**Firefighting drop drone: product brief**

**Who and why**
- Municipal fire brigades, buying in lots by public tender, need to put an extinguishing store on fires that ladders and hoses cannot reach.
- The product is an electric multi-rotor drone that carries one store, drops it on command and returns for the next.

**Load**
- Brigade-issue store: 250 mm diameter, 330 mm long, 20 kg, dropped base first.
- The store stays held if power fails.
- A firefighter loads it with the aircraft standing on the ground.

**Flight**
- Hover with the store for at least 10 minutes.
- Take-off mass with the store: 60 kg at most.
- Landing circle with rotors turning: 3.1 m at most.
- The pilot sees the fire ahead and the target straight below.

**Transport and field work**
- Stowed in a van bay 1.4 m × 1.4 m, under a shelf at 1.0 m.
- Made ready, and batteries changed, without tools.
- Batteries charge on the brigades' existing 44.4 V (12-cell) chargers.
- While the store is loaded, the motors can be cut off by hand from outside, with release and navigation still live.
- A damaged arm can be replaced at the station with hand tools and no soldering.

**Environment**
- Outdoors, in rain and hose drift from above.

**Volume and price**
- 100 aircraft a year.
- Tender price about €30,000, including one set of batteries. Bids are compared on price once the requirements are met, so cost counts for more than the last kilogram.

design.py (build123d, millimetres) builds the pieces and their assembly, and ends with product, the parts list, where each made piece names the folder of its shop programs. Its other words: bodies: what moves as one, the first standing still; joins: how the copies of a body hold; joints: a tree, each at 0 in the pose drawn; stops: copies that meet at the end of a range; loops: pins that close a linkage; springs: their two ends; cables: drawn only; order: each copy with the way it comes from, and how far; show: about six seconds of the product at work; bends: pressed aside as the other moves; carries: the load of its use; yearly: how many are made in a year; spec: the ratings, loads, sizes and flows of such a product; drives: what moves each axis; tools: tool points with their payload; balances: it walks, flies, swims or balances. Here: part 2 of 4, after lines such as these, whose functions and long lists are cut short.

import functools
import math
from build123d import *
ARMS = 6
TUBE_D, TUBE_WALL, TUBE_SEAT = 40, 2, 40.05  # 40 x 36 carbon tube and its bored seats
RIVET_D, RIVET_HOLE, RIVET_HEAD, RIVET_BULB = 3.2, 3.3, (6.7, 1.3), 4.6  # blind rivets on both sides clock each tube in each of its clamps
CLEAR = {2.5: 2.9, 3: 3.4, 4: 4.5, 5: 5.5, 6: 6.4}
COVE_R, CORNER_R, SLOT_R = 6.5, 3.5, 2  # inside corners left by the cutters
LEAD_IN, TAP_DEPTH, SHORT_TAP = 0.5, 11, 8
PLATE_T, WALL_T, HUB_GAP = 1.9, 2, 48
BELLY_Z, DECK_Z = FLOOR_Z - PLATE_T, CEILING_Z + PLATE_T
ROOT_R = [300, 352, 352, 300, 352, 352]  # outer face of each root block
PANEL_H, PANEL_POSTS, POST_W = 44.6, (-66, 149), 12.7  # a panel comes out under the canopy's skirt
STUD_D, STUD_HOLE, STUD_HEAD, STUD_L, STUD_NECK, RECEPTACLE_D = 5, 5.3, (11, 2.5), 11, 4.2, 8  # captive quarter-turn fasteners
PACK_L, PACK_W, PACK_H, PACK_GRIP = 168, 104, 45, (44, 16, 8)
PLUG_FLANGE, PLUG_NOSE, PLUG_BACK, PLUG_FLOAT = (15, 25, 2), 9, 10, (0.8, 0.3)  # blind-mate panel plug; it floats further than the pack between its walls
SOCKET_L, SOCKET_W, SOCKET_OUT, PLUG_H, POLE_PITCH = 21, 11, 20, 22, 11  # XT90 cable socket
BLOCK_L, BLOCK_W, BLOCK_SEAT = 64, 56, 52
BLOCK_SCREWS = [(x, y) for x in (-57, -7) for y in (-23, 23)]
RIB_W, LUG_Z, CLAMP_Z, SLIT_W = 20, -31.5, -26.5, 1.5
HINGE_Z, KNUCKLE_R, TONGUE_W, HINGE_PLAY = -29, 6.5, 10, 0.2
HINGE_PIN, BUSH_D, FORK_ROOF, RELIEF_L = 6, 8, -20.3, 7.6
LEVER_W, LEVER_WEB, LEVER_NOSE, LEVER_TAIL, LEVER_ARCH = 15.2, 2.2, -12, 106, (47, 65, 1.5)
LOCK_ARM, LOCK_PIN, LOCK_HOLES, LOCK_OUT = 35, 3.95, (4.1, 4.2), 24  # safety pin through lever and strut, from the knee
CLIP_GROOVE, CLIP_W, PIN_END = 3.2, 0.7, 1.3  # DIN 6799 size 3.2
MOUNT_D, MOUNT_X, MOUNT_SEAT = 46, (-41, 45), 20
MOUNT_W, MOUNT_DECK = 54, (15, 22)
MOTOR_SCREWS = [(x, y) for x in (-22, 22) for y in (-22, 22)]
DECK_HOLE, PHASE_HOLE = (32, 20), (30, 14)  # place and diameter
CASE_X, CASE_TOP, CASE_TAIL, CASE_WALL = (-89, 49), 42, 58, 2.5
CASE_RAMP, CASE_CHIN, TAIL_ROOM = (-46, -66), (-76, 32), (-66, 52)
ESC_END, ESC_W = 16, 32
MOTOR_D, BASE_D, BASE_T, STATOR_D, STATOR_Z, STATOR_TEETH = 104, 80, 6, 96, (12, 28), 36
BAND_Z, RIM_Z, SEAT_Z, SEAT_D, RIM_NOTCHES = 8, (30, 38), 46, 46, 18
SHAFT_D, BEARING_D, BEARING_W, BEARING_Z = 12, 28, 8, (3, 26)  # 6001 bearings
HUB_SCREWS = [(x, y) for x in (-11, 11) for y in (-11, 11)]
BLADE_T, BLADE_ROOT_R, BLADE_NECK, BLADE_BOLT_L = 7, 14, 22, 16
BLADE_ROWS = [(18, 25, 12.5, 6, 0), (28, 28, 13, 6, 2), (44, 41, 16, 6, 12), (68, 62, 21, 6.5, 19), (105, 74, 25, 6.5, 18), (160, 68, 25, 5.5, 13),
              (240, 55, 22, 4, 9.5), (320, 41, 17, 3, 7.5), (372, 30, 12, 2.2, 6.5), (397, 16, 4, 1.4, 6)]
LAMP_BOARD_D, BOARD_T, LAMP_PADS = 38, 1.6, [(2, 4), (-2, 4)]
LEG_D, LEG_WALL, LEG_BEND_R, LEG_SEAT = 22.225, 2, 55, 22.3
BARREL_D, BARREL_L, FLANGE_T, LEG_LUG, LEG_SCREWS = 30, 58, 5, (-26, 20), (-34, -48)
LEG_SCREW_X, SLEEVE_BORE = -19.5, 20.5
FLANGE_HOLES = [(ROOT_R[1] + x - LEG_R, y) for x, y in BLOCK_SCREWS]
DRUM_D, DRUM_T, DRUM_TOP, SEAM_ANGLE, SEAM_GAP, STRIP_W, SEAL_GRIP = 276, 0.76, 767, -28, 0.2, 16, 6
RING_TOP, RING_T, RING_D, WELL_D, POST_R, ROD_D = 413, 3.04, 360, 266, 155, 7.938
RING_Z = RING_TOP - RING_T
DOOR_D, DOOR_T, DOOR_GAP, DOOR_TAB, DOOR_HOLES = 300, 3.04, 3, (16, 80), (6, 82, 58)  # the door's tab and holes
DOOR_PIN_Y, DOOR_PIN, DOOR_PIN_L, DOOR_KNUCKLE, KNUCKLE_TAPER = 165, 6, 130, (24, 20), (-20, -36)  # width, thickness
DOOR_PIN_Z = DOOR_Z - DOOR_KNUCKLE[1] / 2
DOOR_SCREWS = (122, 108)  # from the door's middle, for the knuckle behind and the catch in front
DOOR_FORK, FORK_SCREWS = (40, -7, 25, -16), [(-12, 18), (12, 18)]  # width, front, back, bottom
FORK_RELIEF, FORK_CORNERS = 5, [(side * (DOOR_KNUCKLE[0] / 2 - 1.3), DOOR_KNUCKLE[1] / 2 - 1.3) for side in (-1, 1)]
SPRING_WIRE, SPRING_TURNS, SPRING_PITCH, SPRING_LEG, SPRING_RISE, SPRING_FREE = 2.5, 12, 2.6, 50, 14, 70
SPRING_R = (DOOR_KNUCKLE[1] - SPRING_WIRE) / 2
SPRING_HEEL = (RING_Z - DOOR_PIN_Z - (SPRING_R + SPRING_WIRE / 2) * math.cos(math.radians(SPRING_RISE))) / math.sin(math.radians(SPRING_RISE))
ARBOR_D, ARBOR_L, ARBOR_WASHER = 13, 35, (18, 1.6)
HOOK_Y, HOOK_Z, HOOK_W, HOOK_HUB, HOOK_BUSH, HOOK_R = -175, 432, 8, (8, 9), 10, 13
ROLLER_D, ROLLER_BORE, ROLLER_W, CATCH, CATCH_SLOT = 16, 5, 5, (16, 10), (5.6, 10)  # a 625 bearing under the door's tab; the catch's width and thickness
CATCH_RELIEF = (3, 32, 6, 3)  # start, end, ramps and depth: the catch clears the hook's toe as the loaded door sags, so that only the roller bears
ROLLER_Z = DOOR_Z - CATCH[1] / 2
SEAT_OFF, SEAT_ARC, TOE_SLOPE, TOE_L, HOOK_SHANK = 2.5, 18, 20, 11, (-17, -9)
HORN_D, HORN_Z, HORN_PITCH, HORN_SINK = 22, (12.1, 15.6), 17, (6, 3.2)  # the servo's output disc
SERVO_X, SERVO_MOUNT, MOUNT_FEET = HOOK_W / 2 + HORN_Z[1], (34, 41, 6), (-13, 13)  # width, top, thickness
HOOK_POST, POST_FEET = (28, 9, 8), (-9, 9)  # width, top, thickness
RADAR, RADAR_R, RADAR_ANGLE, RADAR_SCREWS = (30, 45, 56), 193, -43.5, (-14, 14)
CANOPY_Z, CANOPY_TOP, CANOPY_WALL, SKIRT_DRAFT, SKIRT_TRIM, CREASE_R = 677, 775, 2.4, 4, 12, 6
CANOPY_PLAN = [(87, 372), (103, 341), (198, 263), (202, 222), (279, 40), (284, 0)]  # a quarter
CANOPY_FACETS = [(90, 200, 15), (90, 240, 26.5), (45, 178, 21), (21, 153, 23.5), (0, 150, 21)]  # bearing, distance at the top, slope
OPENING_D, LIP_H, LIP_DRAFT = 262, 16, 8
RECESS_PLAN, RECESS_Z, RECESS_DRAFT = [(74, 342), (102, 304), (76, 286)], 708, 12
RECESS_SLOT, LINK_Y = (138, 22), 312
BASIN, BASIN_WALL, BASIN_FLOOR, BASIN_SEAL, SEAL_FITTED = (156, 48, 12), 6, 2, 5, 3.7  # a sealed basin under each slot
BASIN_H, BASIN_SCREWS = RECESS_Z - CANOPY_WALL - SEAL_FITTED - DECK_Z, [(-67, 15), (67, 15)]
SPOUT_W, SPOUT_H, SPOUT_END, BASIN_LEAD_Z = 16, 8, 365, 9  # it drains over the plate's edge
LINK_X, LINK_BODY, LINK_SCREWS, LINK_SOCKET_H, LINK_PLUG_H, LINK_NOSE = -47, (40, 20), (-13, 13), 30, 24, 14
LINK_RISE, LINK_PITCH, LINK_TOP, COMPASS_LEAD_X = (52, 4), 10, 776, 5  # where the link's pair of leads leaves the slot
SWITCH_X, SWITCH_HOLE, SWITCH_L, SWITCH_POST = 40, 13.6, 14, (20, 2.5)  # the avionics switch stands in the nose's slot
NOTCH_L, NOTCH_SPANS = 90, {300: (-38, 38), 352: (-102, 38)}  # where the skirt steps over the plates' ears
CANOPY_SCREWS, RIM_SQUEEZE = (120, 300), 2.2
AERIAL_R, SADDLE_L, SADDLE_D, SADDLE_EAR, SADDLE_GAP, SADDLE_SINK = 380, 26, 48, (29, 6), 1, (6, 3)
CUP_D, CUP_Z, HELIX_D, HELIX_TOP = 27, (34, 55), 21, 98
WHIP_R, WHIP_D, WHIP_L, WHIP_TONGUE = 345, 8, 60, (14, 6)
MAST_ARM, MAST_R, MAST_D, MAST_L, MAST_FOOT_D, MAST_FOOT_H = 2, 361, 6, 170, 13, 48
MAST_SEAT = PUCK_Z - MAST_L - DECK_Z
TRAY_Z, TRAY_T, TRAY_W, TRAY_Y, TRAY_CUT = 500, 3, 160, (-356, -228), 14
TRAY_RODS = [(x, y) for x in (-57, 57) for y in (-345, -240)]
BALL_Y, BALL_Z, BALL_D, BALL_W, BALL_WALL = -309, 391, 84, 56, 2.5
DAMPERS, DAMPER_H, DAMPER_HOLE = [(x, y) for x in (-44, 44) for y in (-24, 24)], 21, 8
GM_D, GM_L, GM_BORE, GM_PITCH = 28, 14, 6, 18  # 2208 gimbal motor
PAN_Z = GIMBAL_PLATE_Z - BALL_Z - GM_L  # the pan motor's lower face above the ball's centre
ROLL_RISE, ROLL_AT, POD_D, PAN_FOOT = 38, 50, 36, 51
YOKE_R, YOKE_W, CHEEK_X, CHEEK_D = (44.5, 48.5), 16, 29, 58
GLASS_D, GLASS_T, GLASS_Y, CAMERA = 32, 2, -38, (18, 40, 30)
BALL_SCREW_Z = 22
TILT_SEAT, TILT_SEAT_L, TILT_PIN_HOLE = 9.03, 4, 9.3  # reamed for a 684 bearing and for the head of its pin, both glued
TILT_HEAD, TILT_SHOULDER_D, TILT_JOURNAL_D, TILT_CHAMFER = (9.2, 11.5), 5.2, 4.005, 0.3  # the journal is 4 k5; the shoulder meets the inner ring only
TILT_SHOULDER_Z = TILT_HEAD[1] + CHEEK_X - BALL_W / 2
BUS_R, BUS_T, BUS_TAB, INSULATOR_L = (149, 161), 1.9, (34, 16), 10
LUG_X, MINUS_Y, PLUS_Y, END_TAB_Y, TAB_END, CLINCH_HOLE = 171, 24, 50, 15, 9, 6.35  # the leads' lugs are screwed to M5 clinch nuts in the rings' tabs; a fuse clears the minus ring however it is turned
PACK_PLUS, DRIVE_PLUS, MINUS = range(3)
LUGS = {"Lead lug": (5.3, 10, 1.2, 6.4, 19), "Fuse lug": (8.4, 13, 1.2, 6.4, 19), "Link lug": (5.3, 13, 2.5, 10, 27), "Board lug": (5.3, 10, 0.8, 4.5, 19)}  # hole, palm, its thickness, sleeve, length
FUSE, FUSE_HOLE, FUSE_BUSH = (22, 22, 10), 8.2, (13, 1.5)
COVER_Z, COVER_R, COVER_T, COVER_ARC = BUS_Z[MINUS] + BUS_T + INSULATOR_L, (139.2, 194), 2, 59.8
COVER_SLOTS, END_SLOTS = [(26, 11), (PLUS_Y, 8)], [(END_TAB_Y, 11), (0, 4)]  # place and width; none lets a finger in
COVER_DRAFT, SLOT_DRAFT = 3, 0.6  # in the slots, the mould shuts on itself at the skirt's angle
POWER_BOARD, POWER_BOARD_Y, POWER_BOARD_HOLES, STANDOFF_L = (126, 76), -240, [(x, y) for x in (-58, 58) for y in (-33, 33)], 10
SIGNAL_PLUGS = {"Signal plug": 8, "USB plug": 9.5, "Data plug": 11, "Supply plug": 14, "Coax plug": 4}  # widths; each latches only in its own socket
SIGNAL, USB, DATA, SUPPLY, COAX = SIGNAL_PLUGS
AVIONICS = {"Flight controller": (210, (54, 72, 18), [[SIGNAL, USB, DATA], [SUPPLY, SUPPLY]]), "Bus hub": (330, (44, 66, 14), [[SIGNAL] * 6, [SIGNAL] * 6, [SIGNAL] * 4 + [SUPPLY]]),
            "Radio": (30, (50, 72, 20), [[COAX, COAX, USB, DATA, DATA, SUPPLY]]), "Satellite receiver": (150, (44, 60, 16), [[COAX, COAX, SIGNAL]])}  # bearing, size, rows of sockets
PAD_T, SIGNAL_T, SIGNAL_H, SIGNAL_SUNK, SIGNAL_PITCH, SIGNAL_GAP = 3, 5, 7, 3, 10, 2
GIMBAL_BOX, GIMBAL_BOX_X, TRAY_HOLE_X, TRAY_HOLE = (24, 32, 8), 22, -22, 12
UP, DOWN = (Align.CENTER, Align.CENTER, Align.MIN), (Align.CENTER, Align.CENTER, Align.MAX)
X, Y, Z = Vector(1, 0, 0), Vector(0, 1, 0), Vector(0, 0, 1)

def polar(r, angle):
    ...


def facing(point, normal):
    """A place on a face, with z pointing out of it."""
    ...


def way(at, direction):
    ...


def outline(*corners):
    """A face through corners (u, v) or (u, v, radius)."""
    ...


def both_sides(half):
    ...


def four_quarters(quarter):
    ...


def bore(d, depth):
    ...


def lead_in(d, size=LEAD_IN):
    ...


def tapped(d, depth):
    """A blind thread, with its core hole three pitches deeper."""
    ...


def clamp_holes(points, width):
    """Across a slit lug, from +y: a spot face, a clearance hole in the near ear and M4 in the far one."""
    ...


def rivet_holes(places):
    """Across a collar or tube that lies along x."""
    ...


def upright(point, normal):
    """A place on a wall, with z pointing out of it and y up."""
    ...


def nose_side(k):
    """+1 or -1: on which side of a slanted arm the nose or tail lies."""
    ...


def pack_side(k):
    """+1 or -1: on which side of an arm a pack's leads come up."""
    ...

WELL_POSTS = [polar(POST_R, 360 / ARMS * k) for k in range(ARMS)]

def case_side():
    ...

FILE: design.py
def make_leg_socket():
    """Its flange's top on z = 0, x outward along the arm."""
    (lug_end, lug_w), heel, tip, half = LEG_LUG, FLANGE_HOLES[0][0] - 4, FLANGE_HOLES[-1][0] + 6, BLOCK_W / 2
    with BuildPart() as socket:
        with BuildSketch():
            add(outline((lug_end, -lug_w / 2), (heel, -half, 6), (tip, -half, 5), (tip, half, 5), (heel, half, 6), (lug_end, lug_w / 2)))
            with Locations(*FLANGE_HOLES):
                Circle(CLEAR[4] / 2, mode=Mode.SUBTRACT)
        extrude(amount=-FLANGE_T)
        with BuildSketch() as barrel:
            Circle(BARREL_D / 2)
            with Locations((lug_end / 2, 0)):
                Rectangle(-lug_end, lug_w)
            fillet([v for v in barrel.vertices() if lug_end + 1 < v.X < 0], COVE_R)
        extrude(amount=-BARREL_L)
        with Locations(facing(-Z * BARREL_L, -Z)):
            bore(LEG_SEAT, BARREL_L)
            lead_in(LEG_SEAT)
        clamp_holes([(LEG_SCREW_X, z) for z in LEG_SCREWS], lug_w)
        with Locations((lug_end / 2 - 1, 0, 0)):
            Box(-lug_end, SLIT_W, BARREL_L, align=DOWN, mode=Mode.SUBTRACT)
    return socket.part


# ---------------------------------------------------------------- well, door and release
def rolled(inner_r, height, arc):
    """A rolled sheet from z = 0 up, from +x round through arc degrees."""
    with BuildPart() as shell:
        with BuildSketch(Plane.XZ):
            with Locations((inner_r, 0)):
                Rectangle(DRUM_T, height, align=(Align.MIN, Align.MIN))
        revolve(axis=Axis.Z, revolution_arc=arc)
    return shell.part


DRUM_ARC, STRIP_ARC = 360 - SEAM_GAP, math.degrees(STRIP_W / (DRUM_D / 2))


def make_drum():
    return rolled(DRUM_D / 2 - DRUM_T, DRUM_TOP - RING_TOP, DRUM_ARC)


def make_seam_strip():  # it closes the seam right up to the rim's seal
    return rolled(DRUM_D / 2, DRUM_TOP - SEAL_GRIP - RING_TOP, STRIP_ARC)


HOOK_POST_X = -HOOK_W / 2 - 0.5 - HOOK_POST[2] / 2
RELEASE_FEET = [(SERVO_X + SERVO_MOUNT[2] / 2, HOOK_Y + y) for y in MOUNT_FEET] + [(HOOK_POST_X, HOOK_Y + y) for y in POST_FEET]
RADAR_AT = Rot(0, 0, RADAR_ANGLE) * Pos(RADAR_R, 0)


def make_drum_ring():
    with BuildPart() as ring:
        with BuildSketch() as plan:
            Circle(RING_D / 2)
            with Locations((6, HOOK_Y)):
                RectangleRounded(56, 42, 5)  # an ear for the release
            with Locations((0, DOOR_PIN_Y + 6)):
                RectangleRounded(DOOR_FORK[0] + 2 * ARBOR_L + 6, 42, 5)  # and one for the door's fork and springs
            with Locations(RADAR_AT * Pos(-10, 0)):
                RectangleRounded(RADAR[0] + 20, RADAR[1], 4)
            fillet([v for v in plan.vertices() if abs(math.hypot(v.X, v.Y) - RING_D / 2) < 1e-4 and abs(v.Y) > 1], CORNER_R)
            Circle(WELL_D / 2, mode=Mode.SUBTRACT)
            with Locations((0, HOOK_Y - 25)):
                RectangleRounded(HOOK_W + 1, 50, SLOT_R, mode=Mode.SUBTRACT)  # the hook swings here
            with Locations(*WELL_POSTS, *[(x, DOOR_PIN_Y + y) for x, y in FORK_SCREWS]):
                Circle(CLEAR[4] / 2, mode=Mode.SUBTRACT)
            with Locations(*[Pos(p) for p in RELEASE_FEET], *[RADAR_AT * Pos(0, y) for y in RADAR_SCREWS]):
                Circle(CLEAR[3] / 2, mode=Mode.SUBTRACT)
            with Locations(RADAR_AT):
                Circle(5, mode=Mode.SUBTRACT)
        extrude(amount=RING_T)
    return ring.part


def make_door():
    tip, (count, radius, d) = HOOK_Y + CATCH_SLOT[1], DOOR_HOLES
    with BuildPart() as door:
        with BuildSketch():
            Circle(DOOR_D / 2)
            add(outline(*both_sides([(DOOR_TAB[0] / 2, tip, 2), (DOOR_TAB[1] / 2, -DOOR_D / 2 + 10)])))
            with PolarLocations(radius, count):
                Circle(d / 2, mode=Mode.SUBTRACT)
            with Locations(*[(0, side * y) for y in DOOR_SCREWS for side in (-1, 1)]):
                Circle(CLEAR[4] / 2, mode=Mode.SUBTRACT)
        extrude(amount=DOOR_T)
    return door.part


def make_door_knuckle():  # about its pin
    width, high = DOOR_KNUCKLE
    end = DOOR_SCREWS[-1] - DOOR_PIN_Y - 7
    with BuildPart() as knuckle:
        with BuildSketch(Plane.YZ):
            add(outline((end, 0, 3), (KNUCKLE_TAPER[1], 0, COVE_R), (KNUCKLE_TAPER[0], -high / 2, COVE_R), (high / 2, -high / 2, high / 2), (high / 2, high / 2, high / 2), (end, high / 2)))
            Circle((DOOR_PIN + 0.1) / 2, mode=Mode.SUBTRACT)
        extrude(amount=width / 2, both=True)
        with Locations(*[(0, y - DOOR_PIN_Y, high / 2) for y in DOOR_SCREWS]):
            bore(4, high)
    return knuckle.part


def make_door_catch():  # about its roller
    (width, high), (slot, deep), (near, far, ramp, rise) = CATCH, CATCH_SLOT, CATCH_RELIEF
    end = -DOOR_SCREWS[-1] - HOOK_Y + 7
    relief = [(near, -high / 2, 3), (near + ramp, rise - high / 2, COVE_R), (far - ramp, rise - high / 2, COVE_R), (far, -high / 2, 3)]
    with BuildPart() as catch:
        with BuildSketch(Plane.YZ):
            add(outline((-high / 2, -high / 2, high / 2), *relief, (end, -high / 2, 3), (end, high / 2), (-high / 2, high / 2, high / 2)))
            Circle((ROLLER_BORE - 0.02) / 2, mode=Mode.SUBTRACT)
        extrude(amount=width / 2, both=True)
        Box(slot, 2 * deep, high, mode=Mode.SUBTRACT)
        with Locations(*[(0, -y - HOOK_Y, high / 2) for y in DOOR_SCREWS]):
            bore(4, high)
    return catch.part


def spring_legs():
    """The tip and root of a door spring's leg under the ring, then the root and tip of its leg under the door; x along the pin."""
    back, rise = polar(1, SPRING_RISE)
    heel, toe = Vector(0, -rise, back) * SPRING_R, Vector(SPRING_PITCH * (SPRING_TURNS - SPRING_RISE / 360), 0, SPRING_R)
    return heel + Vector(0, back, rise) * SPRING_HEEL, heel, toe, toe - Y * SPRING_LEG


def make_door_spring():
    first, heel, toe, last = spring_legs()
    with BuildPart() as spring:
        with BuildSketch():
            with Locations((toe.X / 2, -SPRING_R)):
                SlotCenterToCenter(toe.X + 0.1, SPRING_WIRE + 0.02)
        revolve(axis=Axis.X)
        for root, tip in ((heel, first), (toe, last)):
            with Locations(facing(root, tip - root)):
                Cylinder(SPRING_WIRE / 2, (tip - root).length, align=UP)
    return spring.part


def make_door_fork():  # about the pin; its back wall stops the open door
    width, front, back, bottom = DOOR_FORK
    top = RING_Z - DOOR_PIN_Z
    with BuildPart() as fork:
        with BuildSketch(Plane.XY.offset(bottom)):
            with Locations((0, (front + back) / 2)):
                RectangleRounded(width, back - front, 2)
            with Locations((0, DOOR_KNUCKLE[1] / 2 + HINGE_PLAY)):
                Rectangle(DOOR_KNUCKLE[0] + 0.4, 30, align=(Align.CENTER, Align.MAX), mode=Mode.SUBTRACT)
            with Locations(*FORK_CORNERS):
                Circle(FORK_RELIEF / 2, mode=Mode.SUBTRACT)
        extrude(amount=top - bottom)
        with Locations(facing(X * width / 2, X)):
            bore(DOOR_PIN + 0.1, width)
        with Locations(*[(x, y, top) for x, y in FORK_SCREWS]):
            tapped(4, TAP_DEPTH)
    return fork.part


def make_release_hook():
    """About its pivot, the toe toward +y. The roller's seat is an arc about a point behind the pivot: the load draws the hook shut, with or without
    power, and opening lifts it by 0.6. Beyond the seat the toe falls away by 4, so that it draws a low door up."""
    (back, face), seat = HOOK_SHANK, math.hypot(SEAT_OFF, HOOK_Z - ROLLER_Z) + ROLLER_D / 2
    middle = Vector(seat * math.tan(math.radians(SEAT_ARC / 2)) - SEAT_OFF, -seat)
    crest = middle + Vector(polar(middle.X + SEAT_OFF + 1.5, SEAT_ARC))
    tip, sole = crest + Vector(polar(TOE_L, SEAT_ARC - TOE_SLOPE)), back - face - seat
    with BuildPart() as hook:
        with BuildSketch(Plane.YZ):
            add(outline((HOOK_R, HOOK_R, HOOK_R), (back, HOOK_R, HOOK_R), (back, sole, HOOK_R), (crest.X, sole, HOOK_R), (tip.X, tip.Y - 3, 1), (tip.X, tip.Y, 1), (crest.X, crest.Y, 6),
                        (middle.X, middle.Y, seat), (face, -seat, COVE_R), (face, -HOOK_R, COVE_R), (HOOK_R, -HOOK_R, HOOK_R)))
        extrude(amount=HOOK_W / 2, both=True)
        with Locations(facing(-X * HOOK_W / 2, -X)):
            Cylinder(HOOK_HUB[0] / 2 - 0.025, HOOK_HUB[1], align=UP)
        with Locations(*[facing((-HOOK_W / 2, side * HORN_PITCH / 2, 0), -X) for side in (-1, 1)]):
            CounterBoreHole(CLEAR[3] / 2, HORN_SINK[0] / 2, HORN_SINK[1])
    return hook.part


def make_hook_post():  # about the hook's axis, z along it
    (width, top, thick), foot = HOOK_POST, RING_TOP - HOOK_Z
    with BuildPart() as post:
        with BuildSketch():
            add(outline(*both_sides([(width / 2, foot), (width / 2, top, top)])))
        extrude(amount=thick)
        with Locations((0, 0, thick)):
            bore(HOOK_BUSH, thick)
            lead_in(HOOK_BUSH)
        with Locations(*[facing((x, foot, thick / 2), -Y) for x in POST_FEET]):
            tapped(3, SHORT_TAP)
    return post.part


# Standard servo, 40 x 20, with a 25-tooth spline: about its output, the ears' underside on z = 0
SERVO_L, SERVO_W, SERVO_UP, SERVO_DOWN, SERVO_AXIS, SERVO_EARS, EAR_T = 40.4, 20, 10, 26.7, 10.1, 54.5, 2.5
SERVO_MID = SERVO_L / 2 - SERVO_AXIS
SERVO_HOLES = [(x, SERVO_MID + y) for x in (-5, 5) for y in (-24.75, 24.75)]
SPLINE_D, SERVO_COLLAR = 5.9, (13, 1.6)


def servo_window():
    return Pos(0, SERVO_MID) * outline(*four_quarters([(SERVO_W / 2 + 0.5, SERVO_L / 2 + 0.5, SLOT_R)])[::-1])


def make_servo_mount():  # the servo's ears lie on z = 0
    (width, top, thick), foot = SERVO_MOUNT, RING_TOP - HOOK_Z
    with BuildPart() as mount:
        with BuildSketch():
            add(outline(*both_sides([(width / 2, foot), (width / 2, top, 6)])))
            add(servo_window(), mode=Mode.SUBTRACT)
            with Locations(*SERVO_HOLES):
                Circle(3 / 2, mode=Mode.SUBTRACT)
        extrude(amount=-thick)
        with Locations(*[facing((x, foot, -thick / 2), -Y) for x in MOUNT_FEET]):
            tapped(3, SHORT_TAP)
    return mount.part


# ---------------------------------------------------------------- canopy
@functools.cache
def canopy_core():
    """The facets, CREASE_R inside the skin, with the skirt carried on downward for trimming. z = 0 at the skirt's edge."""
    high, lean, inset = CANOPY_TOP - CANOPY_Z, math.tan(math.radians(SKIRT_DRAFT)), CREASE_R
    with BuildPart() as body:
        for z in (-SKIRT_TRIM, high - inset):
            with BuildSketch(Plane.XY.offset(z)):
                Polygon(*four_quarters(CANOPY_PLAN)[::-1], align=None)
                offset(amount=-inset - z * lean, kind=Kind.INTERSECTION)
        loft(ruled=True)
        for bearing, distance, slope in CANOPY_FACETS:
            for angle in sorted({bearing % 360, -bearing % 360, (180 - bearing) % 360, (180 + bearing) % 360}):
                normal = Vector(*polar(math.sin(math.radians(slope)), angle), math.cos(math.radians(slope)))
                split(bisect_by=Plane(Vector(*polar(distance, angle), high) - normal * inset, z_dir=normal), keep=Keep.BOTTOM)
        for end in (-1, 1):  # the recesses in nose and tail
            for z in (0, high):
                with BuildSketch(Plane.XY.offset(RECESS_Z - CANOPY_Z - inset + z)):
                    Polygon(*[(end * x, end * y) for x, y in both_sides(RECESS_PLAN)][::-1], align=None)
                    offset(amount=inset + 4 + (z - inset) * math.tan(math.radians(RECESS_DRAFT)))
            loft(ruled=True, mode=Mode.SUBTRACT)
        with BuildSketch(Plane.XZ):  # the well's lip, with a floor that is routed out
            r, lip = OPENING_D / 2 + inset, math.tan(math.radians(LIP_DRAFT))
            add(outline((0, high - LIP_H - inset), (r - LIP_H * lip, high - LIP_H - inset, 3 + inset), (r, high - inset), (r + 8, high - inset), (r + 8, high + 5), (0, high + 5)))
        revolve(axis=Axis.Z, mode=Mode.SUBTRACT)
    return body.part


@functools.cache
def canopy_body(inset):
    """The canopy's outside, or its inside at inset, with round creases."""
    with BuildPart() as body:
        add(canopy_core())
        offset(amount=CREASE_R - inset, kind=Kind.ARC)
    return body.part


WELL_CLEAR = OPENING_D - 4  # it passes the store in its sling
NOTCHES = [(Rot(0, 0, 360 / ARMS * k) * Pos(ROOT_R[k] - 10, -sum(span) / 2 * (nose_side(k) or 1)), span[1] - span[0]) for k in range(ARMS) for span in [NOTCH_SPANS[ROOT_R[k]]]]


def make_canopy():
    with BuildPart() as canopy:
        add(canopy_body(0))
        split(bisect_by=Plane.XY)
        add(canopy_body(CANOPY_WALL), mode=Mode.SUBTRACT)
        with BuildSketch():
            Circle(WELL_CLEAR / 2)
            with Locations((0, LINK_Y), (0, -LINK_Y)):
                SlotOverall(*RECESS_SLOT)
            with Locations(*[polar(POST_R, a) for a in CANOPY_SCREWS]):
                Circle(CLEAR[4] / 2)
        extrude(amount=CANOPY_TOP - CANOPY_Z, mode=Mode.SUBTRACT)
        for at, width in NOTCHES:
            with Locations(at):
                Box(NOTCH_L, width, DECK_Z - CANOPY_Z, align=UP, mode=Mode.SUBTRACT)
    return canopy.part


def basin_rim():
    with BuildSketch() as rim:
        RectangleRounded(*BASIN)
        offset(amount=-BASIN_WALL, mode=Mode.SUBTRACT)
    return rim.sketch


def basin():
    """It stands on the upper plate under a slot, y outward. What the slot lets in leaves by its spout."""
    with BuildPart() as tub:
        with BuildSketch():
            RectangleRounded(*BASIN)
        extrude(amount=BASIN_FLOOR)
        extrude(basin_rim(), amount=BASIN_H)
        with BuildSketch(Plane.XZ.offset(LINK_Y - SPOUT_END)):
            Rectangle(SPOUT_W, SPOUT_H + BASIN_FLOOR, align=(Align.CENTER, Align.MIN))
        extrude(amount=SPOUT_END - LINK_Y - BASIN[1] / 2)
        with Locations((0, 0, BASIN_FLOOR)):
            Box(SPOUT_W - 2 * BASIN_FLOOR, SPOUT_END - LINK_Y, SPOUT_H, align=(Align.CENTER, Align.MIN, Align.MIN), mode=Mode.SUBTRACT)
        with Locations(*BASIN_SCREWS):
            Cylinder(6, 13, align=UP)
            Cylinder(2.3 / 2, 10, align=UP, mode=Mode.SUBTRACT)
    return tub.part


def make_link_basin():  # the leads are sealed into its wall with silicone
    with BuildPart() as tub:
        add(basin())
        with Locations(*[(LINK_X + x, 0) for x in LINK_SCREWS]):
            Hole(CLEAR[4] / 2)
        with BuildSketch(Plane.XZ):
            with Locations((LINK_RISE[0], BASIN_LEAD_Z)):
                SlotCenterToCenter(LINK_PITCH, LINK_PITCH)
            with Locations((COMPASS_LEAD_X, BASIN_LEAD_Z)):
                Circle(1.5)
        extrude(amount=BASIN[1], mode=Mode.SUBTRACT)
    return tub.part


def make_switch_basin():  # the switch's post is dry inside, and opens toward the power board
    (post, lid), top = SWITCH_POST, RECESS_Z - DECK_Z
    with BuildPart() as tub:
        add(basin())
        with Locations((-SWITCH_X, 0)):
            Cylinder(post / 2, top, align=UP)
            Box(post / 2, BASIN[1] / 2, BASIN_LEAD_Z + 1, align=(Align.CENTER, Align.MAX, Align.MIN))
            Cylinder(post / 2 - BASIN_FLOOR, top - lid, align=UP, mode=Mode.SUBTRACT)
            Box(post / 2 - 2 * BASIN_FLOOR, BASIN[1], BASIN_LEAD_Z + 1 - BASIN_FLOOR, align=(Align.CENTER, Align.MAX, Align.MIN), mode=Mode.SUBTRACT)
            Hole(SWITCH_HOLE / 2)
    return tub.part


# ---------------------------------------------------------------- antenna holders
SADDLE_SCREWS = [(x, y * SADDLE_EAR[0]) for x in (-6, 6) for y in (-1, 1)]


def saddle_half():
    """Half a collar above z = 0, with an ear on each side."""
    with BuildPart() as half:
        with BuildSketch(Plane.YZ):
            Circle(SADDLE_D / 2)
            RectangleRounded(2 * SADDLE_EAR[0] + 9, 2 * SADDLE_EAR[1] + SADDLE_GAP, 2)
            Circle(TUBE_D / 2, mode=Mode.SUBTRACT)
        extrude(amount=SADDLE_L / 2, both=True)
        split(bisect_by=Plane.XY.offset(SADDLE_GAP / 2))
    return half.part


def make_antenna_saddle():
    with BuildPart() as saddle:
        add(saddle_half())
        with BuildSketch(Plane.XZ):
            add(outline((0, TUBE_D / 2 + 0.5), (SADDLE_L / 2 - 1, TUBE_D / 2 + 0.5), (SADDLE_L / 2 - 1, CUP_Z[0] - 8), (CUP_D / 2, CUP_Z[0] - 3), (CUP_D / 2, CUP_Z[1], 1), (0, CUP_Z[1])))
        revolve(axis=Axis.Z)
        with Locations((0, 0, CUP_Z[1])):
            bore(HELIX_D + 0.3, CUP_Z[1] - CUP_Z[0] - 6)
            lead_in(HELIX_D + 0.3)
            bore(14, CUP_Z[1] - TUBE_D / 2 - 4)
        with Locations(facing((-CUP_D, 0, CUP_Z[0] - 5), -X)):
            bore(7, CUP_D)  # for the lead
        with Locations(*[(x, y, SADDLE_D / 2) for x, y in SADDLE_SCREWS]):
            bore(2.3, SADDLE_D)
    return saddle.part


def make_antenna_strap():
    """The saddle's lower half, drawn above z = 0; its tongue carries the radio's whip."""
    with BuildPart() as strap:
        add(saddle_half())
        with BuildSketch(Plane.XY.offset(TUBE_D / 2 + 1)):
            with Locations(((WHIP_R - AERIAL_R) / 2, 0)):
                SlotCenterToCenter(AERIAL_R - WHIP_R, WHIP_TONGUE[0])
            with Locations((WHIP_R - AERIAL_R, 0)):
                Circle(6.5 / 2, mode=Mode.SUBTRACT)  # the whip's 6.35 spigot is glued in
        extrude(amount=WHIP_TONGUE[1])
        with Locations(*[(x, y, SADDLE_D / 2) for x, y in SADDLE_SCREWS]):
            bore(3.2, SADDLE_D)
            bore(SADDLE_SINK[0], SADDLE_D / 2 - SADDLE_SINK[1])
    return strap.part


MAST_FOOT_HOLES = [(ROOT_R[MAST_ARM] + x - MAST_R, y) for x, y in BLOCK_SCREWS[2:]]


def make_mast_foot():
    with BuildPart() as foot:
        with BuildSketch():
            x, half = MAST_FOOT_HOLES[0][0], BLOCK_W / 2 + 1
            add(outline((x - 5, -half, 3), (x + 5, -half, 3), (9, -8, 4), (9, 8, 4), (x + 5, half, 3), (x - 5, half, 3)))
            with Locations(*MAST_FOOT_HOLES):
                Circle(CLEAR[4] / 2, mode=Mode.SUBTRACT)
        extrude(amount=FLANGE_T)
        Cylinder(MAST_FOOT_D / 2, MAST_FOOT_H, align=UP)
        with Locations((0, 0, MAST_FOOT_H)):
            bore(MAST_D + 0.2, MAST_FOOT_H - MAST_SEAT)
            lead_in(MAST_D + 0.2)
    return foot.part


# ---------------------------------------------------------------- camera tray and gimbal
def make_camera_tray():
    front, back = TRAY_Y
    with BuildPart() as tray:
        with BuildSketch():
            add(outline(*both_sides([(TRAY_W / 2 - TRAY_CUT, front, 4), (TRAY_W / 2, front + TRAY_CUT, 4), (TRAY_W / 2 - 6, back, 5)])))
            with Locations(*TRAY_RODS):
                Circle(CLEAR[3] / 2, mode=Mode.SUBTRACT)
            with Locations(*[(x, BALL_Y + y) for x, y in DAMPERS]):
                Circle(DAMPER_HOLE / 2, mode=Mode.SUBTRACT)
            with Locations((TRAY_HOLE_X, BALL_Y)):
                Circle(TRAY_HOLE / 2, mode=Mode.SUBTRACT)  # the leads' plugs pass here
        extrude(amount=TRAY_T)
    return tray.part


def make_gimbal_plate():
    x, y = DAMPERS[-1]
    with BuildPart() as plate:
        with BuildSketch():
            RectangleRounded(2 * x + 18, 2 * y + 18, 9)
            with Locations(*DAMPERS, (0, 0)):
                Circle(DAMPER_HOLE / 2, mode=Mode.SUBTRACT)
            with GridLocations(0, GM_PITCH, 1, 2):
                Circle(CLEAR[2.5] / 2, mode=Mode.SUBTRACT)
            with Locations((-GM_PITCH / 2, 0)):
                Circle(CLEAR[4] / 2, mode=Mode.SUBTRACT)  # the pan motor's lead
        extrude(amount=WALL_T)
    return plate.part


ROLL_FRAME = Rot(ROLL_RISE - 90, 0, 0)  # z along the roll axis, rearward and up
MOTOR_PAD = 3  # printed wall under a motor screw's head


def motor_holes(depth):
    """From a gimbal motor's seat into the wall below it: the lead's hole and two sunk screws."""
    bore(GM_BORE + 2, depth)
    with GridLocations(GM_PITCH, 0, 2, 1):
        bore(CLEAR[2.5], depth)
        with Locations((0, 0, -MOTOR_PAD)):
            bore(5, depth)


def make_pan_arm():
    """About the ball's centre: a pod round the pan motor, a bridge, and a pod round the roll motor."""
    back = ROLL_AT + GM_L
    with BuildPart() as arm:
        with Locations((0, 0, PAN_FOOT)):
            Cylinder(POD_D / 2, PAN_Z + GM_L - 3 - PAN_FOOT, align=UP)
        with Locations(ROLL_FRAME * Pos(0, 0, ROLL_AT + 2)):
            Cylinder(POD_D / 2, GM_L + 4, align=UP)
        with BuildSketch(Plane.YZ):
            add(outline((10, PAN_FOOT), (10, PAN_Z + 2), (24, PAN_Z + 2, 6), (43, 55), (33, 45), (27, PAN_FOOT)))
        extrude(amount=9, both=True)
        with Locations((0, 0, PAN_Z)):
            Cylinder(GM_D / 2 + 1, GM_L, align=UP, mode=Mode.SUBTRACT)
            motor_holes(6)
        with Locations((0, 0, PAN_Z - 6)):
            bore(GM_D + 2, PAN_Z)
        with Locations(ROLL_FRAME * Pos(0, 0, back) * Rot(180, 0, 0)):
            Cylinder(GM_D / 2 + 1, GM_L, align=UP, mode=Mode.SUBTRACT)
            motor_holes(6)
        with Locations(facing((0, 50, PAN_Z - 10), Y)):
            bore(6, 40)  # the lead's way through the bridge
    return arm.part


def make_roll_yoke():
    """About the ball's centre, z along the roll axis; its cheeks complete the ball."""
    inner, outer = YOKE_R
    with BuildPart() as yoke:
        Sphere(BALL_D / 2, rotation=(0, 90, 0))
        Cylinder(CHEEK_D / 2, BALL_D, rotation=(0, 90, 0), mode=Mode.INTERSECT)
        with BuildSketch(Plane.XZ):
            Circle(outer)
            with Locations((0, 13)):
                Rectangle(BALL_D - 6, outer, align=(Align.CENTER, Align.MIN), mode=Mode.INTERSECT)
        extrude(amount=YOKE_W / 2, both=True)
        with BuildSketch(Plane.XZ):
            Circle(inner)
            Rectangle(2 * CHEEK_X, 2 * outer, mode=Mode.INTERSECT)
        extrude(amount=outer, both=True, mode=Mode.SUBTRACT)
        with Locations((0, 0, inner)):
            Cylinder(GM_D / 2, ROLL_AT - inner, align=UP)
        with Locations((0, 0, ROLL_AT)):
            motor_holes(ROLL_AT - inner + 2)
        with Locations(Plane((CHEEK_X, 0, 0), x_dir=Y, z_dir=-X).location):
            with GridLocations(GM_PITCH, 0, 2, 1):
                bore(CLEAR[2.5], BALL_D)
                with Locations((0, 0, -MOTOR_PAD)):
                    bore(5, BALL_D)
        with BuildSketch(Plane.XZ):  # groove for the lead
            add(outline((CHEEK_X - 1, -3), (CHEEK_X + 7, -3), (CHEEK_X + 7, 12), (CHEEK_X + 3, 31), (CHEEK_X - 1, 35)))
        extrude(amount=2, both=True, mode=Mode.SUBTRACT)
        with Locations(facing(-X * BALL_D / 2, -X)):
            bore(TILT_PIN_HOLE, BALL_D / 2 - CHEEK_X)  # the bearing passes here, on its pin
        with Locations(*[facing(X * side * (BALL_D / 2 - 1.5), X * side) for side in (-1, 1)]):
            Cylinder(13, 2, align=UP, mode=Mode.SUBTRACT)
    return yoke.part


def make_tilt_pin():
    """Its head, which fills the yoke's cheek, stands on z = 0; a shoulder and the journal for a 684 bearing follow."""
    with BuildPart() as pin:
        Cylinder(TILT_HEAD[0] / 2, TILT_HEAD[1], align=UP)
        chamfer(pin.edges().group_by(Axis.Z)[-1], LEAD_IN)
        Cylinder(TILT_SHOULDER_D / 2, TILT_SHOULDER_Z, align=UP)
        Cylinder(TILT_JOURNAL_D / 2, TILT_SHOULDER_Z + TILT_SEAT_L, align=UP)
        chamfer(pin.edges().group_by(Axis.Z)[-1], TILT_CHAMFER)
    return pin.part

def ball_half():
    """The half on +x: a shell with a flat side, the window's seat, and a boss above and below the camera."""
    side = BALL_W / 2
    with BuildPart() as half:
        Sphere(BALL_D / 2, rotation=(0, 90, 0))
        with Locations((0, GLASS_Y, 0)):
            Box(side, BALL_D, BALL_D + 2, align=(Align.MIN, Align.MIN, Align.CENTER), mode=Mode.INTERSECT)
        with BuildPart(mode=Mode.SUBTRACT):
            Sphere(BALL_D / 2 - BALL_WALL, rotation=(0, 90, 0))
            with Locations((0, GLASS_Y + GLASS_T + 2, 0)):
                Box(side - BALL_WALL, BALL_D, BALL_D, align=(Align.MIN, Align.MIN, Align.CENTER), mode=Mode.INTERSECT)
        with Locations(facing(X * (side - 1), X)):
            Cylinder(GM_D / 2 + 3, side - 1 - CAMERA[0] / 2, align=DOWN)
        with Locations(*[facing((side - 1, 0, z), X) for z in (-BALL_SCREW_Z, BALL_SCREW_Z)]):
            Cylinder(5.5, side - 1, align=DOWN)
        with Locations(facing(Y * GLASS_Y, -Y)):
            bore(GLASS_D + 0.3, GLASS_T)
            bore(GLASS_D - 6, GLASS_T + 3)
    return half.part


def make_ball_drive_half():
    with BuildPart() as half:
        add(ball_half())
        with Locations(Plane((CHEEK_X - GM_L, 0, 0), x_dir=Y, z_dir=X).location):
            Cylinder(GM_D / 2 + 0.75, GM_L, align=UP, mode=Mode.SUBTRACT)
            motor_holes(CHEEK_X - GM_L - CAMERA[0] / 2)
        with Locations(*[facing((0, 0, z), -X) for z in (-BALL_SCREW_Z, BALL_SCREW_Z)]):
            bore(2.3, 9)
    return half.part


def make_ball_idle_half():
    with BuildPart() as half:
        add(mirror(ball_half(), Plane.YZ, mode=Mode.PRIVATE))
        with Locations(facing(-X * BALL_W / 2, -X)):
            bore(TILT_SEAT, TILT_SEAT_L)  # the bearing is glued in
            bore(7, BALL_W / 2)
        with Locations(*[facing((-BALL_W / 2, 0, z), -X) for z in (-BALL_SCREW_Z, BALL_SCREW_Z)]):
            bore(6.4, BALL_W / 2 - 3)
            bore(3.2, BALL_W / 2)
    return half.part


# ---------------------------------------------------------------- power distribution
def tab(bearing, y):
    """A lug's screw, seen from above; x points the way that its lead leaves."""
    return Rot(0, 0, bearing) * Pos(LUG_X, y)


PACK_TABS = {ring: [tab(360 / ARMS * k, y * pack_side(k)) for k in range(ARMS)] for ring, y in ((PACK_PLUS, PLUS_Y), (MINUS, MINUS_Y))}
ARM_TABS = {ring: [tab(360 / ARMS * k, -y * pack_side(k)) for k in range(ARMS)] for ring, y in ((DRIVE_PLUS, PLUS_Y), (MINUS, MINUS_Y))}
LINK_TABS = {PACK_PLUS: [tab(90, -END_TAB_Y)], DRIVE_PLUS: [tab(90, END_TAB_Y)]}
BOARD_TABS = {PACK_PLUS: [tab(270, -END_TAB_Y)], MINUS: [tab(270, 0)], DRIVE_PLUS: [tab(270, END_TAB_Y)]}


def tabs_of(ring):
    return [at for tabs in (PACK_TABS, ARM_TABS, LINK_TABS, BOARD_TABS) for at in tabs.get(ring, [])]


def bus_ring(level):
    with BuildPart() as ring:
        with BuildSketch():
            Circle(BUS_R[1])
            with Locations(*tabs_of(level)):
                with Locations((TAB_END - BUS_TAB[0] / 2, 0)):
                    RectangleRounded(*BUS_TAB, 3)
                Circle(CLINCH_HOLE / 2, mode=Mode.SUBTRACT)
            Circle(BUS_R[0], mode=Mode.SUBTRACT)
            with Locations(*WELL_POSTS):
                Circle(CLEAR[4] / 2, mode=Mode.SUBTRACT)
        extrude(amount=BUS_T)
    return ring.part


def make_pack_ring():
    return bus_ring(PACK_PLUS)


def make_bus_ring():
    return bus_ring(DRIVE_PLUS)


def make_minus_ring():
    return bus_ring(MINUS)


def cover_section(inner, wall):
    """Top and drafted skirt, as far in as this radius, and this much inside the outer face."""
    top = COVER_Z + COVER_T - DECK_Z - wall
    foot = COVER_R[1] + (top + wall) * math.tan(math.radians(COVER_DRAFT)) - wall
    return outline((inner, 0), (foot, 0), (foot - top * math.tan(math.radians(COVER_DRAFT)), top, COVER_T + 1 - wall), (inner, top))


def make_bus_cover():
    """A sixth of the cover over rings, lugs and fuses, about one arm, standing on z = 0. Its slots drop over the leads."""
    slot = COVER_Z - DECK_Z - COVER_T
    with BuildPart() as cover:
        with BuildSketch(Plane.XZ.rotated((0, 0, -COVER_ARC / 2))):
            add(cover_section(COVER_R[0], 0))
            add(cover_section(COVER_R[0], COVER_T), mode=Mode.SUBTRACT)
        revolve(axis=Axis.Z, revolution_arc=COVER_ARC)
        with Locations((POST_R, 0)):
            Hole(CLEAR[4] / 2)
        for side in (-1, 1):
            for at, width in [(tab(0, side * y), w) for y, w in COVER_SLOTS] + [(tab(side * 180 / ARMS, -side * y), w) for y, w in END_SLOTS]:
                with BuildSketch(Plane(at * Plane.YZ.location)):
                    add(outline(*both_sides([(width / 2 + slot * math.tan(math.radians(SLOT_DRAFT)), 0), (width / 2, slot, 1)])))
                extrude(amount=COVER_R[1] / 4, mode=Mode.SUBTRACT)
    return cover.part


def make_power_board():
    with BuildPart() as board:
        with BuildSketch():
            Rectangle(*POWER_BOARD)
            with Locations(*POWER_BOARD_HOLES):
                Circle(3.2 / 2, mode=Mode.SUBTRACT)
        extrude(amount=BOARD_T)
    return board.part


# ---------------------------------------------------------------- bought parts
PLUG_GRIP = 0.02  # a side
CAP_HEADS = {2.5: (4.5, 2), 3: (5.5, 2.5), 4: (7, 3), 6: (10, 5)}  # ISO 4762: head, key
BUTTON_HEADS = {2.5: (4.7, 1.4, 1.5), 3: (5.7, 1.65, 2), 4: (7.6, 2.2, 2.5), 5: (9.5, 2.75, 3)}  # ISO 7380: head, height, key
LOCK_NUTS, THIN_NUT = {5: (8, 4.7, 6.2), 6: (10, 5.2, 7)}, (4, 7, 2.2)  # ISO 7040: flats, hexagon, height; ISO 4035: thread, flats, height


def hex_socket(top, key, depth):
    extrude(Plane.XY.offset(top) * Face(Wire.make_polygon([polar(key / math.sqrt(3), 60 * i) for i in range(6)])), amount=-depth, mode=Mode.SUBTRACT)


def cap_screw(d, length):
    head, key = CAP_HEADS[d]
    with BuildPart() as screw:
        Cylinder(head / 2, d, align=UP)
        Cylinder(d / 2, length, align=DOWN)
        hex_socket(d, key, 0.55 * d)
    return screw.part


def button_screw(d, length):
    head, high, key = BUTTON_HEADS[d]
    with BuildPart() as screw:
        with BuildSketch(Plane.XZ):
            Polygon((0, -length), (d / 2, -length), (d / 2, 0), (head / 2, 0), (head / 2, 0.15 * high), (0.4 * head, 0.62 * high), (0.24 * head, high), (0, high), align=None)
        revolve(axis=Axis.Z)
        hex_socket(high, key, 0.6 * high)
    return screw.part


def make_tapping_screw():  # 2.9 x 9.5
    with BuildPart() as screw:
        Cylinder(2.75, 2.4, align=UP)
        chamfer(screw.edges().group_by(Axis.Z)[-1], 0.9)
        Cylinder(1.45, 9.5, align=DOWN)
        with Locations((0, 0, 2.4)):
            Box(3, 0.7, 2, mode=Mode.SUBTRACT)
            Box(0.7, 3, 2, mode=Mode.SUBTRACT)
    return screw.part


def shoulder_screw(length):  # ISO 7379, 6 mm, M5; the shoulder's end on z = 0
    with BuildPart() as screw:
        with BuildSketch(Plane.XZ):
            Polygon((0, -9.5), (2.5, -9.5), (2.5, -2.4), (1.93, -2.4), (1.93, 0), (2.99, 0), (2.99, length), (5, length), (5, length + 4.1), (4.6, length + 4.5), (0, length + 4.5), align=None)
        revolve(axis=Axis.Z)
        hex_socket(length + 4.5, 3, 2.4)
    return screw.part


def hex_nut(d, flats, high, collar=0):
    with BuildPart() as nut:
        with BuildSketch():
            RegularPolygon(flats / 2, 6, major_radius=False)
        extrude(amount=high)
        if collar:
            Cylinder(0.47 * flats, collar, align=UP)
        Hole(d / 2)
    return nut.part


def make_clinch_nut():  # M5; its shank goes into the sheet below z = 0
    with BuildPart() as nut:
        Cylinder(8.7 / 2, 2, align=UP)
        Cylinder(6.4 / 2, 0.9, align=DOWN)
        Hole(2.5)
    return nut.part


def blind_rivet(collar):  # as set through a collar and its tube, its head on z = 0
    (head, crown), grip, r = RIVET_HEAD, (collar - TUBE_D) / 2 + TUBE_WALL, RIVET_D / 2
    with BuildPart() as rivet:
        with BuildSketch(Plane.XZ):
            Polygon((0, 0.4), (1, 0.4), (1, crown), (0.33 * head, 0.8 * crown), (head / 2, 0.35 * crown), (head / 2, 0), (r, 0), (r, -grip), (RIVET_BULB / 2, -grip - 0.5),
                    (RIVET_BULB / 2, -grip - r), (r, -grip - RIVET_D), (0, -grip - RIVET_D), align=None)
        revolve(axis=Axis.Z)
    return rivet.part


def carbon_tube(length, rivets):
    """Along x from 0, cross-drilled in one plane."""
    with BuildPart() as tube:
        with BuildSketch(Plane.YZ):
            Circle(TUBE_D / 2)
            Circle(TUBE_D / 2 - TUBE_WALL, mode=Mode.SUBTRACT)
        extrude(amount=length)
        rivet_holes(rivets)
    return tube.part


def panel_stud(grip):
    """Its head on z = 0, its bail folded flat. A ring behind the panel keeps it captive; a push locks it, a quarter turn frees it."""
    (head, high), r, end = STUD_HEAD, STUD_D / 2, -grip - STUD_L
    with BuildPart() as stud:
        with BuildSketch(Plane.XZ):
            Polygon((0, high), (head / 2 - 1, high), (head / 2, high - 1), (head / 2, 0), (r, 0), (r, -grip - 0.2), (r + 0.6, -grip - 0.2), (r, -grip - 1), (r, end + 4.5), (STUD_NECK / 2, end + 4.5),
                    (STUD_NECK / 2, end + 3), (r, end + 3), (r, end + 2), (r - 1, end), (0, end), align=None)
        revolve(axis=Axis.Z)
        with BuildSketch(Plane.XY.offset(0.3)):
            with Locations((0, -head / 2)):
                SlotOverall(head + 7, head + 1, rotation=90)
                SlotOverall(head + 4, head - 2, rotation=90, mode=Mode.SUBTRACT)
        extrude(amount=1.5)
    return stud.part


def make_stud_receptacle():  # the post's face on z = 0; pressed in from behind, up to its flange
    r, bore_r, catch = RECEPTACLE_D / 2 + 0.02, STUD_D / 2 + 0.1, 3 - STUD_L
    with BuildPart() as receptacle:
        with BuildSketch(Plane.XZ):
            Polygon((bore_r, -1.2), (r, -1.2), (r, -POST_W), (r + 0.8, -POST_W), (r + 0.8, -POST_W - 1), (bore_r, -POST_W - 1), (bore_r, catch), (STUD_NECK / 2 + 0.05, catch),
                    (STUD_NECK / 2 + 0.05, catch + 1), (bore_r, catch + 1), align=None)
        revolve(axis=Axis.Z)
    return receptacle.part


def cable_lug(name):  # its palm on z = 0, the sleeved barrel toward +x
    hole, palm, thick, sleeve, length = LUGS[name]
    with BuildPart() as lug:
        with BuildSketch():
            add(outline((-palm / 2, -palm / 2, palm / 2), (4, -palm / 2), (10, -sleeve / 3), (10, sleeve / 3), (4, palm / 2), (-palm / 2, palm / 2, palm / 2)))
            Circle(hole / 2, mode=Mode.SUBTRACT)
        extrude(amount=thick)
        with Locations(facing((length, 0, sleeve / 2 + 0.1), X)):
            Cylinder(sleeve / 2, length - 8, align=DOWN)
    return lug.part


def make_arm_fuse():  # its two faces are its terminals
    with BuildPart() as fuse:
        with BuildSketch():
            RectangleRounded(*FUSE[:2], 3)
            Circle(FUSE_HOLE / 2, mode=Mode.SUBTRACT)
        extrude(amount=FUSE[2])
    return fuse.part


def make_fuse_bush():  # it keeps the screw off the lug, whose palm is z = 0
    with BuildPart() as bush:
        Cylinder(FUSE_BUSH[0] / 2, FUSE_BUSH[1], align=UP)
        Cylinder(FUSE_HOLE / 2 - 0.1, FUSE[2], align=DOWN)
        Hole(2.6)
    return bush.part


def make_wing_screw():  # DIN 316 M4 x 12
    with BuildPart() as screw:
        Cone(4, 3, 4.5, align=UP)
        Cylinder(2, 12, align=DOWN)
        with BuildSketch(Plane.XZ):
            add(outline(*both_sides([(0, 4.5), (2.5, 4.5), (5, 10, 2.5), (10, 10, 3), (10, 5, 2), (3, 1)])))
        extrude(amount=0.8, both=True)
    return screw.part


def sleeve_of(outside, inside, length):
    with BuildPart() as part:
        Cylinder(outside / 2, length, align=UP)
        if inside:
            Hole(inside / 2)
    return part.part


def make_stud():  # M4 x 20
    with BuildPart() as stud:
        Cylinder(2, 20, align=DOWN)
    return stud.part


def make_e_clip():  # DIN 6799 size 3.2
    with BuildPart() as clip:
        with BuildSketch():
            Circle(3.5)
            Circle(CLIP_GROOVE / 2, mode=Mode.SUBTRACT)
            Polygon((0, 0), (4, -2.8), (4, 2.8), align=None, mode=Mode.SUBTRACT)
        extrude(amount=0.6)
    return clip.part


def standoff(d, flats, length, stud, deep):
    """Hexagonal, tapped at the top; its own stud points down."""
    with BuildPart() as part:
        with BuildSketch():
            RegularPolygon(flats / 2, 6, major_radius=False)
        extrude(amount=length)
        if stud:
            Cylinder(d / 2, stud, align=DOWN)
        with Locations((0, 0, length)):
            bore(d, deep)
    return part.part


def make_damper():
    """A hollow silicone ball, buttoned into the gimbal's plate (below z = 0) and the tray."""
    neck, low, high = DAMPER_HOLE / 2, -WALL_T, DAMPER_H + TRAY_T
    with BuildPart() as damper:
        with BuildSketch(Plane.XZ):
            add(outline((2, low - 1.5), (4.8, low - 1.5), (4.8, low), (neck, low), (neck, 0), (5.5, 0), (5.5, 3), (10, DAMPER_H / 2, 8), (5.5, DAMPER_H - 3), (5.5, DAMPER_H), (neck, DAMPER_H),
                        (neck, high), (4.8, high), (4.8, high + 1.5), (2, high + 1.5), (2, DAMPER_H - 3), (7, DAMPER_H / 2, 5), (2, 3)))
        revolve(axis=Axis.Z)
    return damper.part


def make_motor_base():
    with BuildPart() as base:
        Cylinder(BASE_D / 2, BASE_T, align=UP)
        Cylinder(BEARING_D / 2 + 3, BEARING_Z[1] + BEARING_W, align=UP)
        with Locations(*MOTOR_SCREWS):
            Cylinder(5, STATOR_Z[0] - 2, align=UP)
            Hole(2)
        Hole(BEARING_D / 2 - 2)
        with Locations(*[(0, 0, z) for z in BEARING_Z]):
            Cylinder(BEARING_D / 2, BEARING_W, align=UP, mode=Mode.SUBTRACT)
        with PolarLocations(PHASE_HOLE[0], 4):
            Hole(PHASE_HOLE[1] / 2)
    return base.part


def make_motor_stator():
    with BuildPart() as stator:
        with BuildSketch(Plane.XY.offset(STATOR_Z[0])):
            Circle(STATOR_D / 2)
            with PolarLocations(STATOR_D / 2, STATOR_TEETH):
                Rectangle(22, 1.6, mode=Mode.SUBTRACT)
            Circle(BEARING_D / 2 + 3, mode=Mode.SUBTRACT)
            with PolarLocations(23, 6, 30):
                Circle(4.5, mode=Mode.SUBTRACT)
        extrude(amount=STATOR_Z[1] - STATOR_Z[0])
    return stator.part


def make_magnet_ring():
    with BuildPart() as ring:
        with Locations((0, 0, BAND_Z)):
            Cylinder(MOTOR_D / 2, RIM_Z[0] - BAND_Z, align=UP)
        Hole(STATOR_D / 2 + 0.5)
    return ring.part


def make_motor_bell():
    r, (low, high) = MOTOR_D / 2, RIM_Z
    with BuildPart() as bell:
        with BuildSketch(Plane.XZ):
            Polygon((0, BEARING_Z[0] - 2), (SHAFT_D / 2 + 2, BEARING_Z[0] - 2), (SHAFT_D / 2 + 2, BEARING_Z[0]), (SHAFT_D / 2, BEARING_Z[0]), (SHAFT_D / 2, BEARING_Z[1] + BEARING_W),
                    (SHAFT_D / 2 + 2, BEARING_Z[1] + BEARING_W), (SHAFT_D / 2 + 2, high - 2), (SEAT_D / 2, high - 2), (SEAT_D / 2 + 3, SEAT_Z - 5), (r - 4, high - 2), (r - 3, low), (r + 0.5, low),
                    (r + 0.5, high - 1), (r - 1, high), (SEAT_D / 2 + 2, SEAT_Z - 2), (SEAT_D / 2, SEAT_Z), (SHAFT_D / 2, SEAT_Z), (SHAFT_D / 2, SEAT_Z + 4), (0, SEAT_Z + 4), align=None)
        revolve(axis=Axis.Z)
        with Locations((0, 0, low + 3)), PolarLocations(r, RIM_NOTCHES):
            Box(10, 9, 4, mode=Mode.SUBTRACT)  # the cooling air leaves here
        with Locations(*[(x, y, SEAT_Z) for x, y in HUB_SCREWS]):
            bore(4, 9)
    return bell.part


def make_speed_controller():
    """Potted: the board under the housing's roof, the capacitors in its tail."""
    tail, floor = CASE_X[0] + CASE_WALL + 0.2, MOUNT_DECK[1]
    with BuildPart() as unit:
        with Locations(((tail + ESC_END) / 2 + 5, 0, floor + 2)):
            Box(ESC_END - tail - 10, ESC_W, CASE_TOP - CASE_WALL - floor - 2, align=UP)
        for end, top in ((MOUNT_X[0] - 1, CASE_TOP - CASE_WALL), (TAIL_ROOM[0] - 0.2, TAIL_ROOM[1] - 1)):
            with BuildSketch(Plane.XY.offset(floor + 0.5)):
                with Locations(((tail + end) / 2, 0)):
                    RectangleRounded(end - tail, MOUNT_W - 2 * CASE_WALL - 0.4, COVE_R)
            extrude(amount=top - floor - 0.5)
        extrude(case_side(), amount=MOUNT_W, both=True, mode=Mode.INTERSECT)
    return unit.part


def aerofoil(x, chord, lead, thick, angle, hand):
    """A cambered section across the blade; hand 1 has its leading edge toward +y."""
    turn, camber = math.radians(angle), 0.032 * min(angle, 6) * chord

    def point(s, face):
        y, z = lead - chord * s, camber * s * (1 - s) + face * 1.3 * thick * math.sqrt(s) * (1 - s)
        return x, hand * (y * math.cos(turn) - z * math.sin(turn)), y * math.sin(turn) + z * math.cos(turn)

    return Wire([Edge.make_spline([point((i / 6) ** 2, face) for i in range(7)], parameters=list(range(7))) for face in (1, -1)])


def blade(hand):
    """About its bolt, on the middle of its root."""
    with BuildPart() as part:
        with BuildSketch():
            add(outline((-BLADE_ROOT_R, -BLADE_ROOT_R, BLADE_ROOT_R), (BLADE_NECK, -BLADE_ROOT_R), (BLADE_NECK, BLADE_ROOT_R), (-BLADE_ROOT_R, BLADE_ROOT_R, BLADE_ROOT_R)))
        extrude(amount=BLADE_T / 2, both=True)
        add(Solid.make_loft([aerofoil(*row, hand) for row in BLADE_ROWS]))
        Cylinder((HINGE_PIN + 0.05) / 2, 2 * BLADE_T, mode=Mode.SUBTRACT)
    return part.part


def make_blade_ccw():
    return blade(1)


def make_blade_cw():
    return blade(-1)


def case_of(length, width, high, r=3):
    """A small electronics case on z = 0, its lid's edge broken."""
    with BuildPart() as case:
        with BuildSketch():
            RectangleRounded(length, width, r)
        extrude(amount=high)
        chamfer(case.edges().group_by(Axis.Z)[-1], r / 3)
    return case.part


def signal_key(kind, tight=0):
    x, y = SIGNAL_T / 2 - tight, SIGNAL_PLUGS[kind] / 2 - tight
    return Face(Wire.make_circle(y)) if kind == COAX else outline((-x, -y), (x, -y), (x, y - 1.5), (x - 1.5, y), (-x, y))


def signal_sockets(name):
    """Kind and place of each, in rows along the inner edge of a module's lid."""
    _, (length, _, high), rows = AVIONICS[name]
    room = lambda kinds: sum(SIGNAL_PLUGS[kind] + SIGNAL_GAP for kind in kinds)
    return [(kind, Pos(6 - length / 2 + SIGNAL_PITCH * i, room(row[:j]) + (room([kind]) - room(row)) / 2, high - SIGNAL_SUNK)) for i, row in enumerate(rows) for j, kind in enumerate(row)]


def signal_plug(kind):
    with BuildPart() as plug:
        extrude(signal_key(kind), amount=SIGNAL_H, dir=Z)
    return plug.part


def module(name):
    with BuildPart() as unit:
        add(case_of(*AVIONICS[name][1]))
        for kind, socket in signal_sockets(name):
            extrude(socket * signal_key(kind, PLUG_GRIP), amount=SIGNAL_SUNK, dir=Z, mode=Mode.SUBTRACT)
    return unit.part


def make_radio():
    with BuildPart() as radio:
        add(module("Radio"))
        with BuildSketch(Plane((5, 0, AVIONICS["Radio"][1][2]))):  # the fan's grille
            Circle(17)
            Circle(6, mode=Mode.SUBTRACT)
            Rectangle(36, 2, mode=Mode.SUBTRACT)
            Rectangle(2, 36, mode=Mode.SUBTRACT)
        extrude(amount=-6, mode=Mode.SUBTRACT)
    return radio.part


def make_battery_pack():
    """With a recessed outlet in one side and in one end, so that it suits every bay, and a grip opposite each."""
    with BuildPart() as pack:
        Box(PACK_W, PACK_L, PACK_H)
        fillet(pack.edges().filter_by(Axis.Y), 3)
        for outlet in (upright(-X * PACK_W / 2, X), upright(Y * PACK_L / 2, -Y)):
            with Locations(outlet):
                Box(PLUG_FLANGE[0] + 2, PLUG_FLANGE[1] + 2, PLUG_FLANGE[2] + 0.3, align=UP, mode=Mode.SUBTRACT)
            extrude(outlet * plug_key(PLUG_GRIP), amount=PLUG_FLANGE[2] + PLUG_NOSE + 0.5, dir=way(outlet, Z), mode=Mode.SUBTRACT)
        with Locations(upright(X * PACK_W / 2, X), upright(-Y * PACK_L / 2, -Y)):
            Box(*PACK_GRIP, align=DOWN, mode=Mode.SUBTRACT)
            Box(PACK_GRIP[0], 3, 2, align=DOWN)
    return pack.part


def make_pack_plug():  # snapped into its wall, whose face is z = 0
    with BuildPart() as plug:
        extrude(plug_key(), amount=PLUG_FLANGE[2] + PLUG_NOSE, dir=Z)
        chamfer(plug.edges().group_by(Axis.Z)[-1], 1)
        with BuildSketch():
            RectangleRounded(*PLUG_FLANGE[:2], 3)
        extrude(amount=PLUG_FLANGE[2])
        with BuildSketch():
            RectangleRounded(SOCKET_W, SOCKET_L, SLOT_R)
        extrude(amount=-PLUG_BACK)
        with Locations((0, 0, -WALL_T - 1)):
            Box(SOCKET_W - 2 * SLOT_R, SOCKET_L + 2 * PLUG_FLOAT[1] + 1.6, 2)  # its barbs, above and below
    return plug.part


def make_power_socket():  # XT90 on the end of an arm's leads; z = 0 on the plate
    with BuildPart() as socket:
        with BuildSketch(Plane.XY.offset(-PLATE_T - 3)):
            RectangleRounded(SOCKET_W, SOCKET_L, SLOT_R)
        extrude(amount=PLATE_T + 14)
        with BuildSketch(Plane.XY.offset(2)):
            add(plug_key(PLUG_GRIP))
        extrude(amount=9, mode=Mode.SUBTRACT)
    return socket.part


def plug_key(tight=0):
    x, y = SOCKET_W / 2 - 1.2 - tight, SOCKET_L / 2 - 1.2 - tight
    return outline(*both_sides([(x, -y), (x, y - 3), (x - 3, y)]))


def make_power_plug():
    with BuildPart() as plug:
        with BuildSketch(Plane.XY.offset(2)):
            add(plug_key())
        extrude(amount=9)
        with BuildSketch(Plane.XY.offset(11)):
            RectangleRounded(SOCKET_W, SOCKET_L, SLOT_R)
        extrude(amount=PLUG_H - 11)
    return plug.part


def link_key(tight=0):
    x, y = LINK_BODY[0] / 2 - 6 - tight, LINK_BODY[1] / 2 - 3 - tight
    return outline(*both_sides([(x, -y), (x, y - 5), (x - 5, y)]))


def make_link_socket():  # its two poles are joined inside it
    with BuildPart() as socket:
        with BuildSketch():
            SlotOverall(*LINK_BODY)
        extrude(amount=LINK_SOCKET_H)
        extrude(Pos(0, 0, LINK_SOCKET_H) * link_key(PLUG_GRIP), amount=LINK_NOSE, dir=-Z, mode=Mode.SUBTRACT)
        with Locations(*[facing((x, 0, 0), -Z) for x in LINK_SCREWS]):
            bore(4, 8)
    return socket.part


def make_link_plug():  # a button in each side frees its latch
    with BuildPart() as plug:
        with BuildSketch():
            SlotOverall(*LINK_BODY)
        extrude(amount=LINK_PLUG_H, taper=5)
        extrude(link_key(), amount=LINK_NOSE, dir=-Z)
        with Locations((0, 0, LINK_PLUG_H / 2)):
            Box(12, LINK_BODY[1], 10)
    return plug.part


def make_avionics_switch():  # its bezel on z = 0
    with BuildPart() as switch:
        Cylinder(SWITCH_HOLE / 2 + 2, 1.5, align=UP)
        Cylinder(SWITCH_HOLE / 2 - 1.5, 3.5, align=UP)
        Cylinder(SWITCH_HOLE / 2 - 0.1, SWITCH_L, align=DOWN)
        with Locations((0, 0, -SWITCH_POST[1])):
            Box(SWITCH_HOLE + 1.2, 3, 2, align=DOWN)  # its barbs
    return switch.part


def make_basin_seal():  # free; the canopy squeezes it
    with BuildPart() as seal:
        extrude(basin_rim(), amount=BASIN_SEAL)
    return seal.part


def make_safety_pin():
    with BuildPart() as pin:
        Cylinder(LOCK_PIN / 2, LEVER_W + 4, align=DOWN)
        chamfer(pin.edges().group_by(Axis.Z)[0], 0.5)
        Cone(2.8, 4, 4, align=UP)
    return pin.part
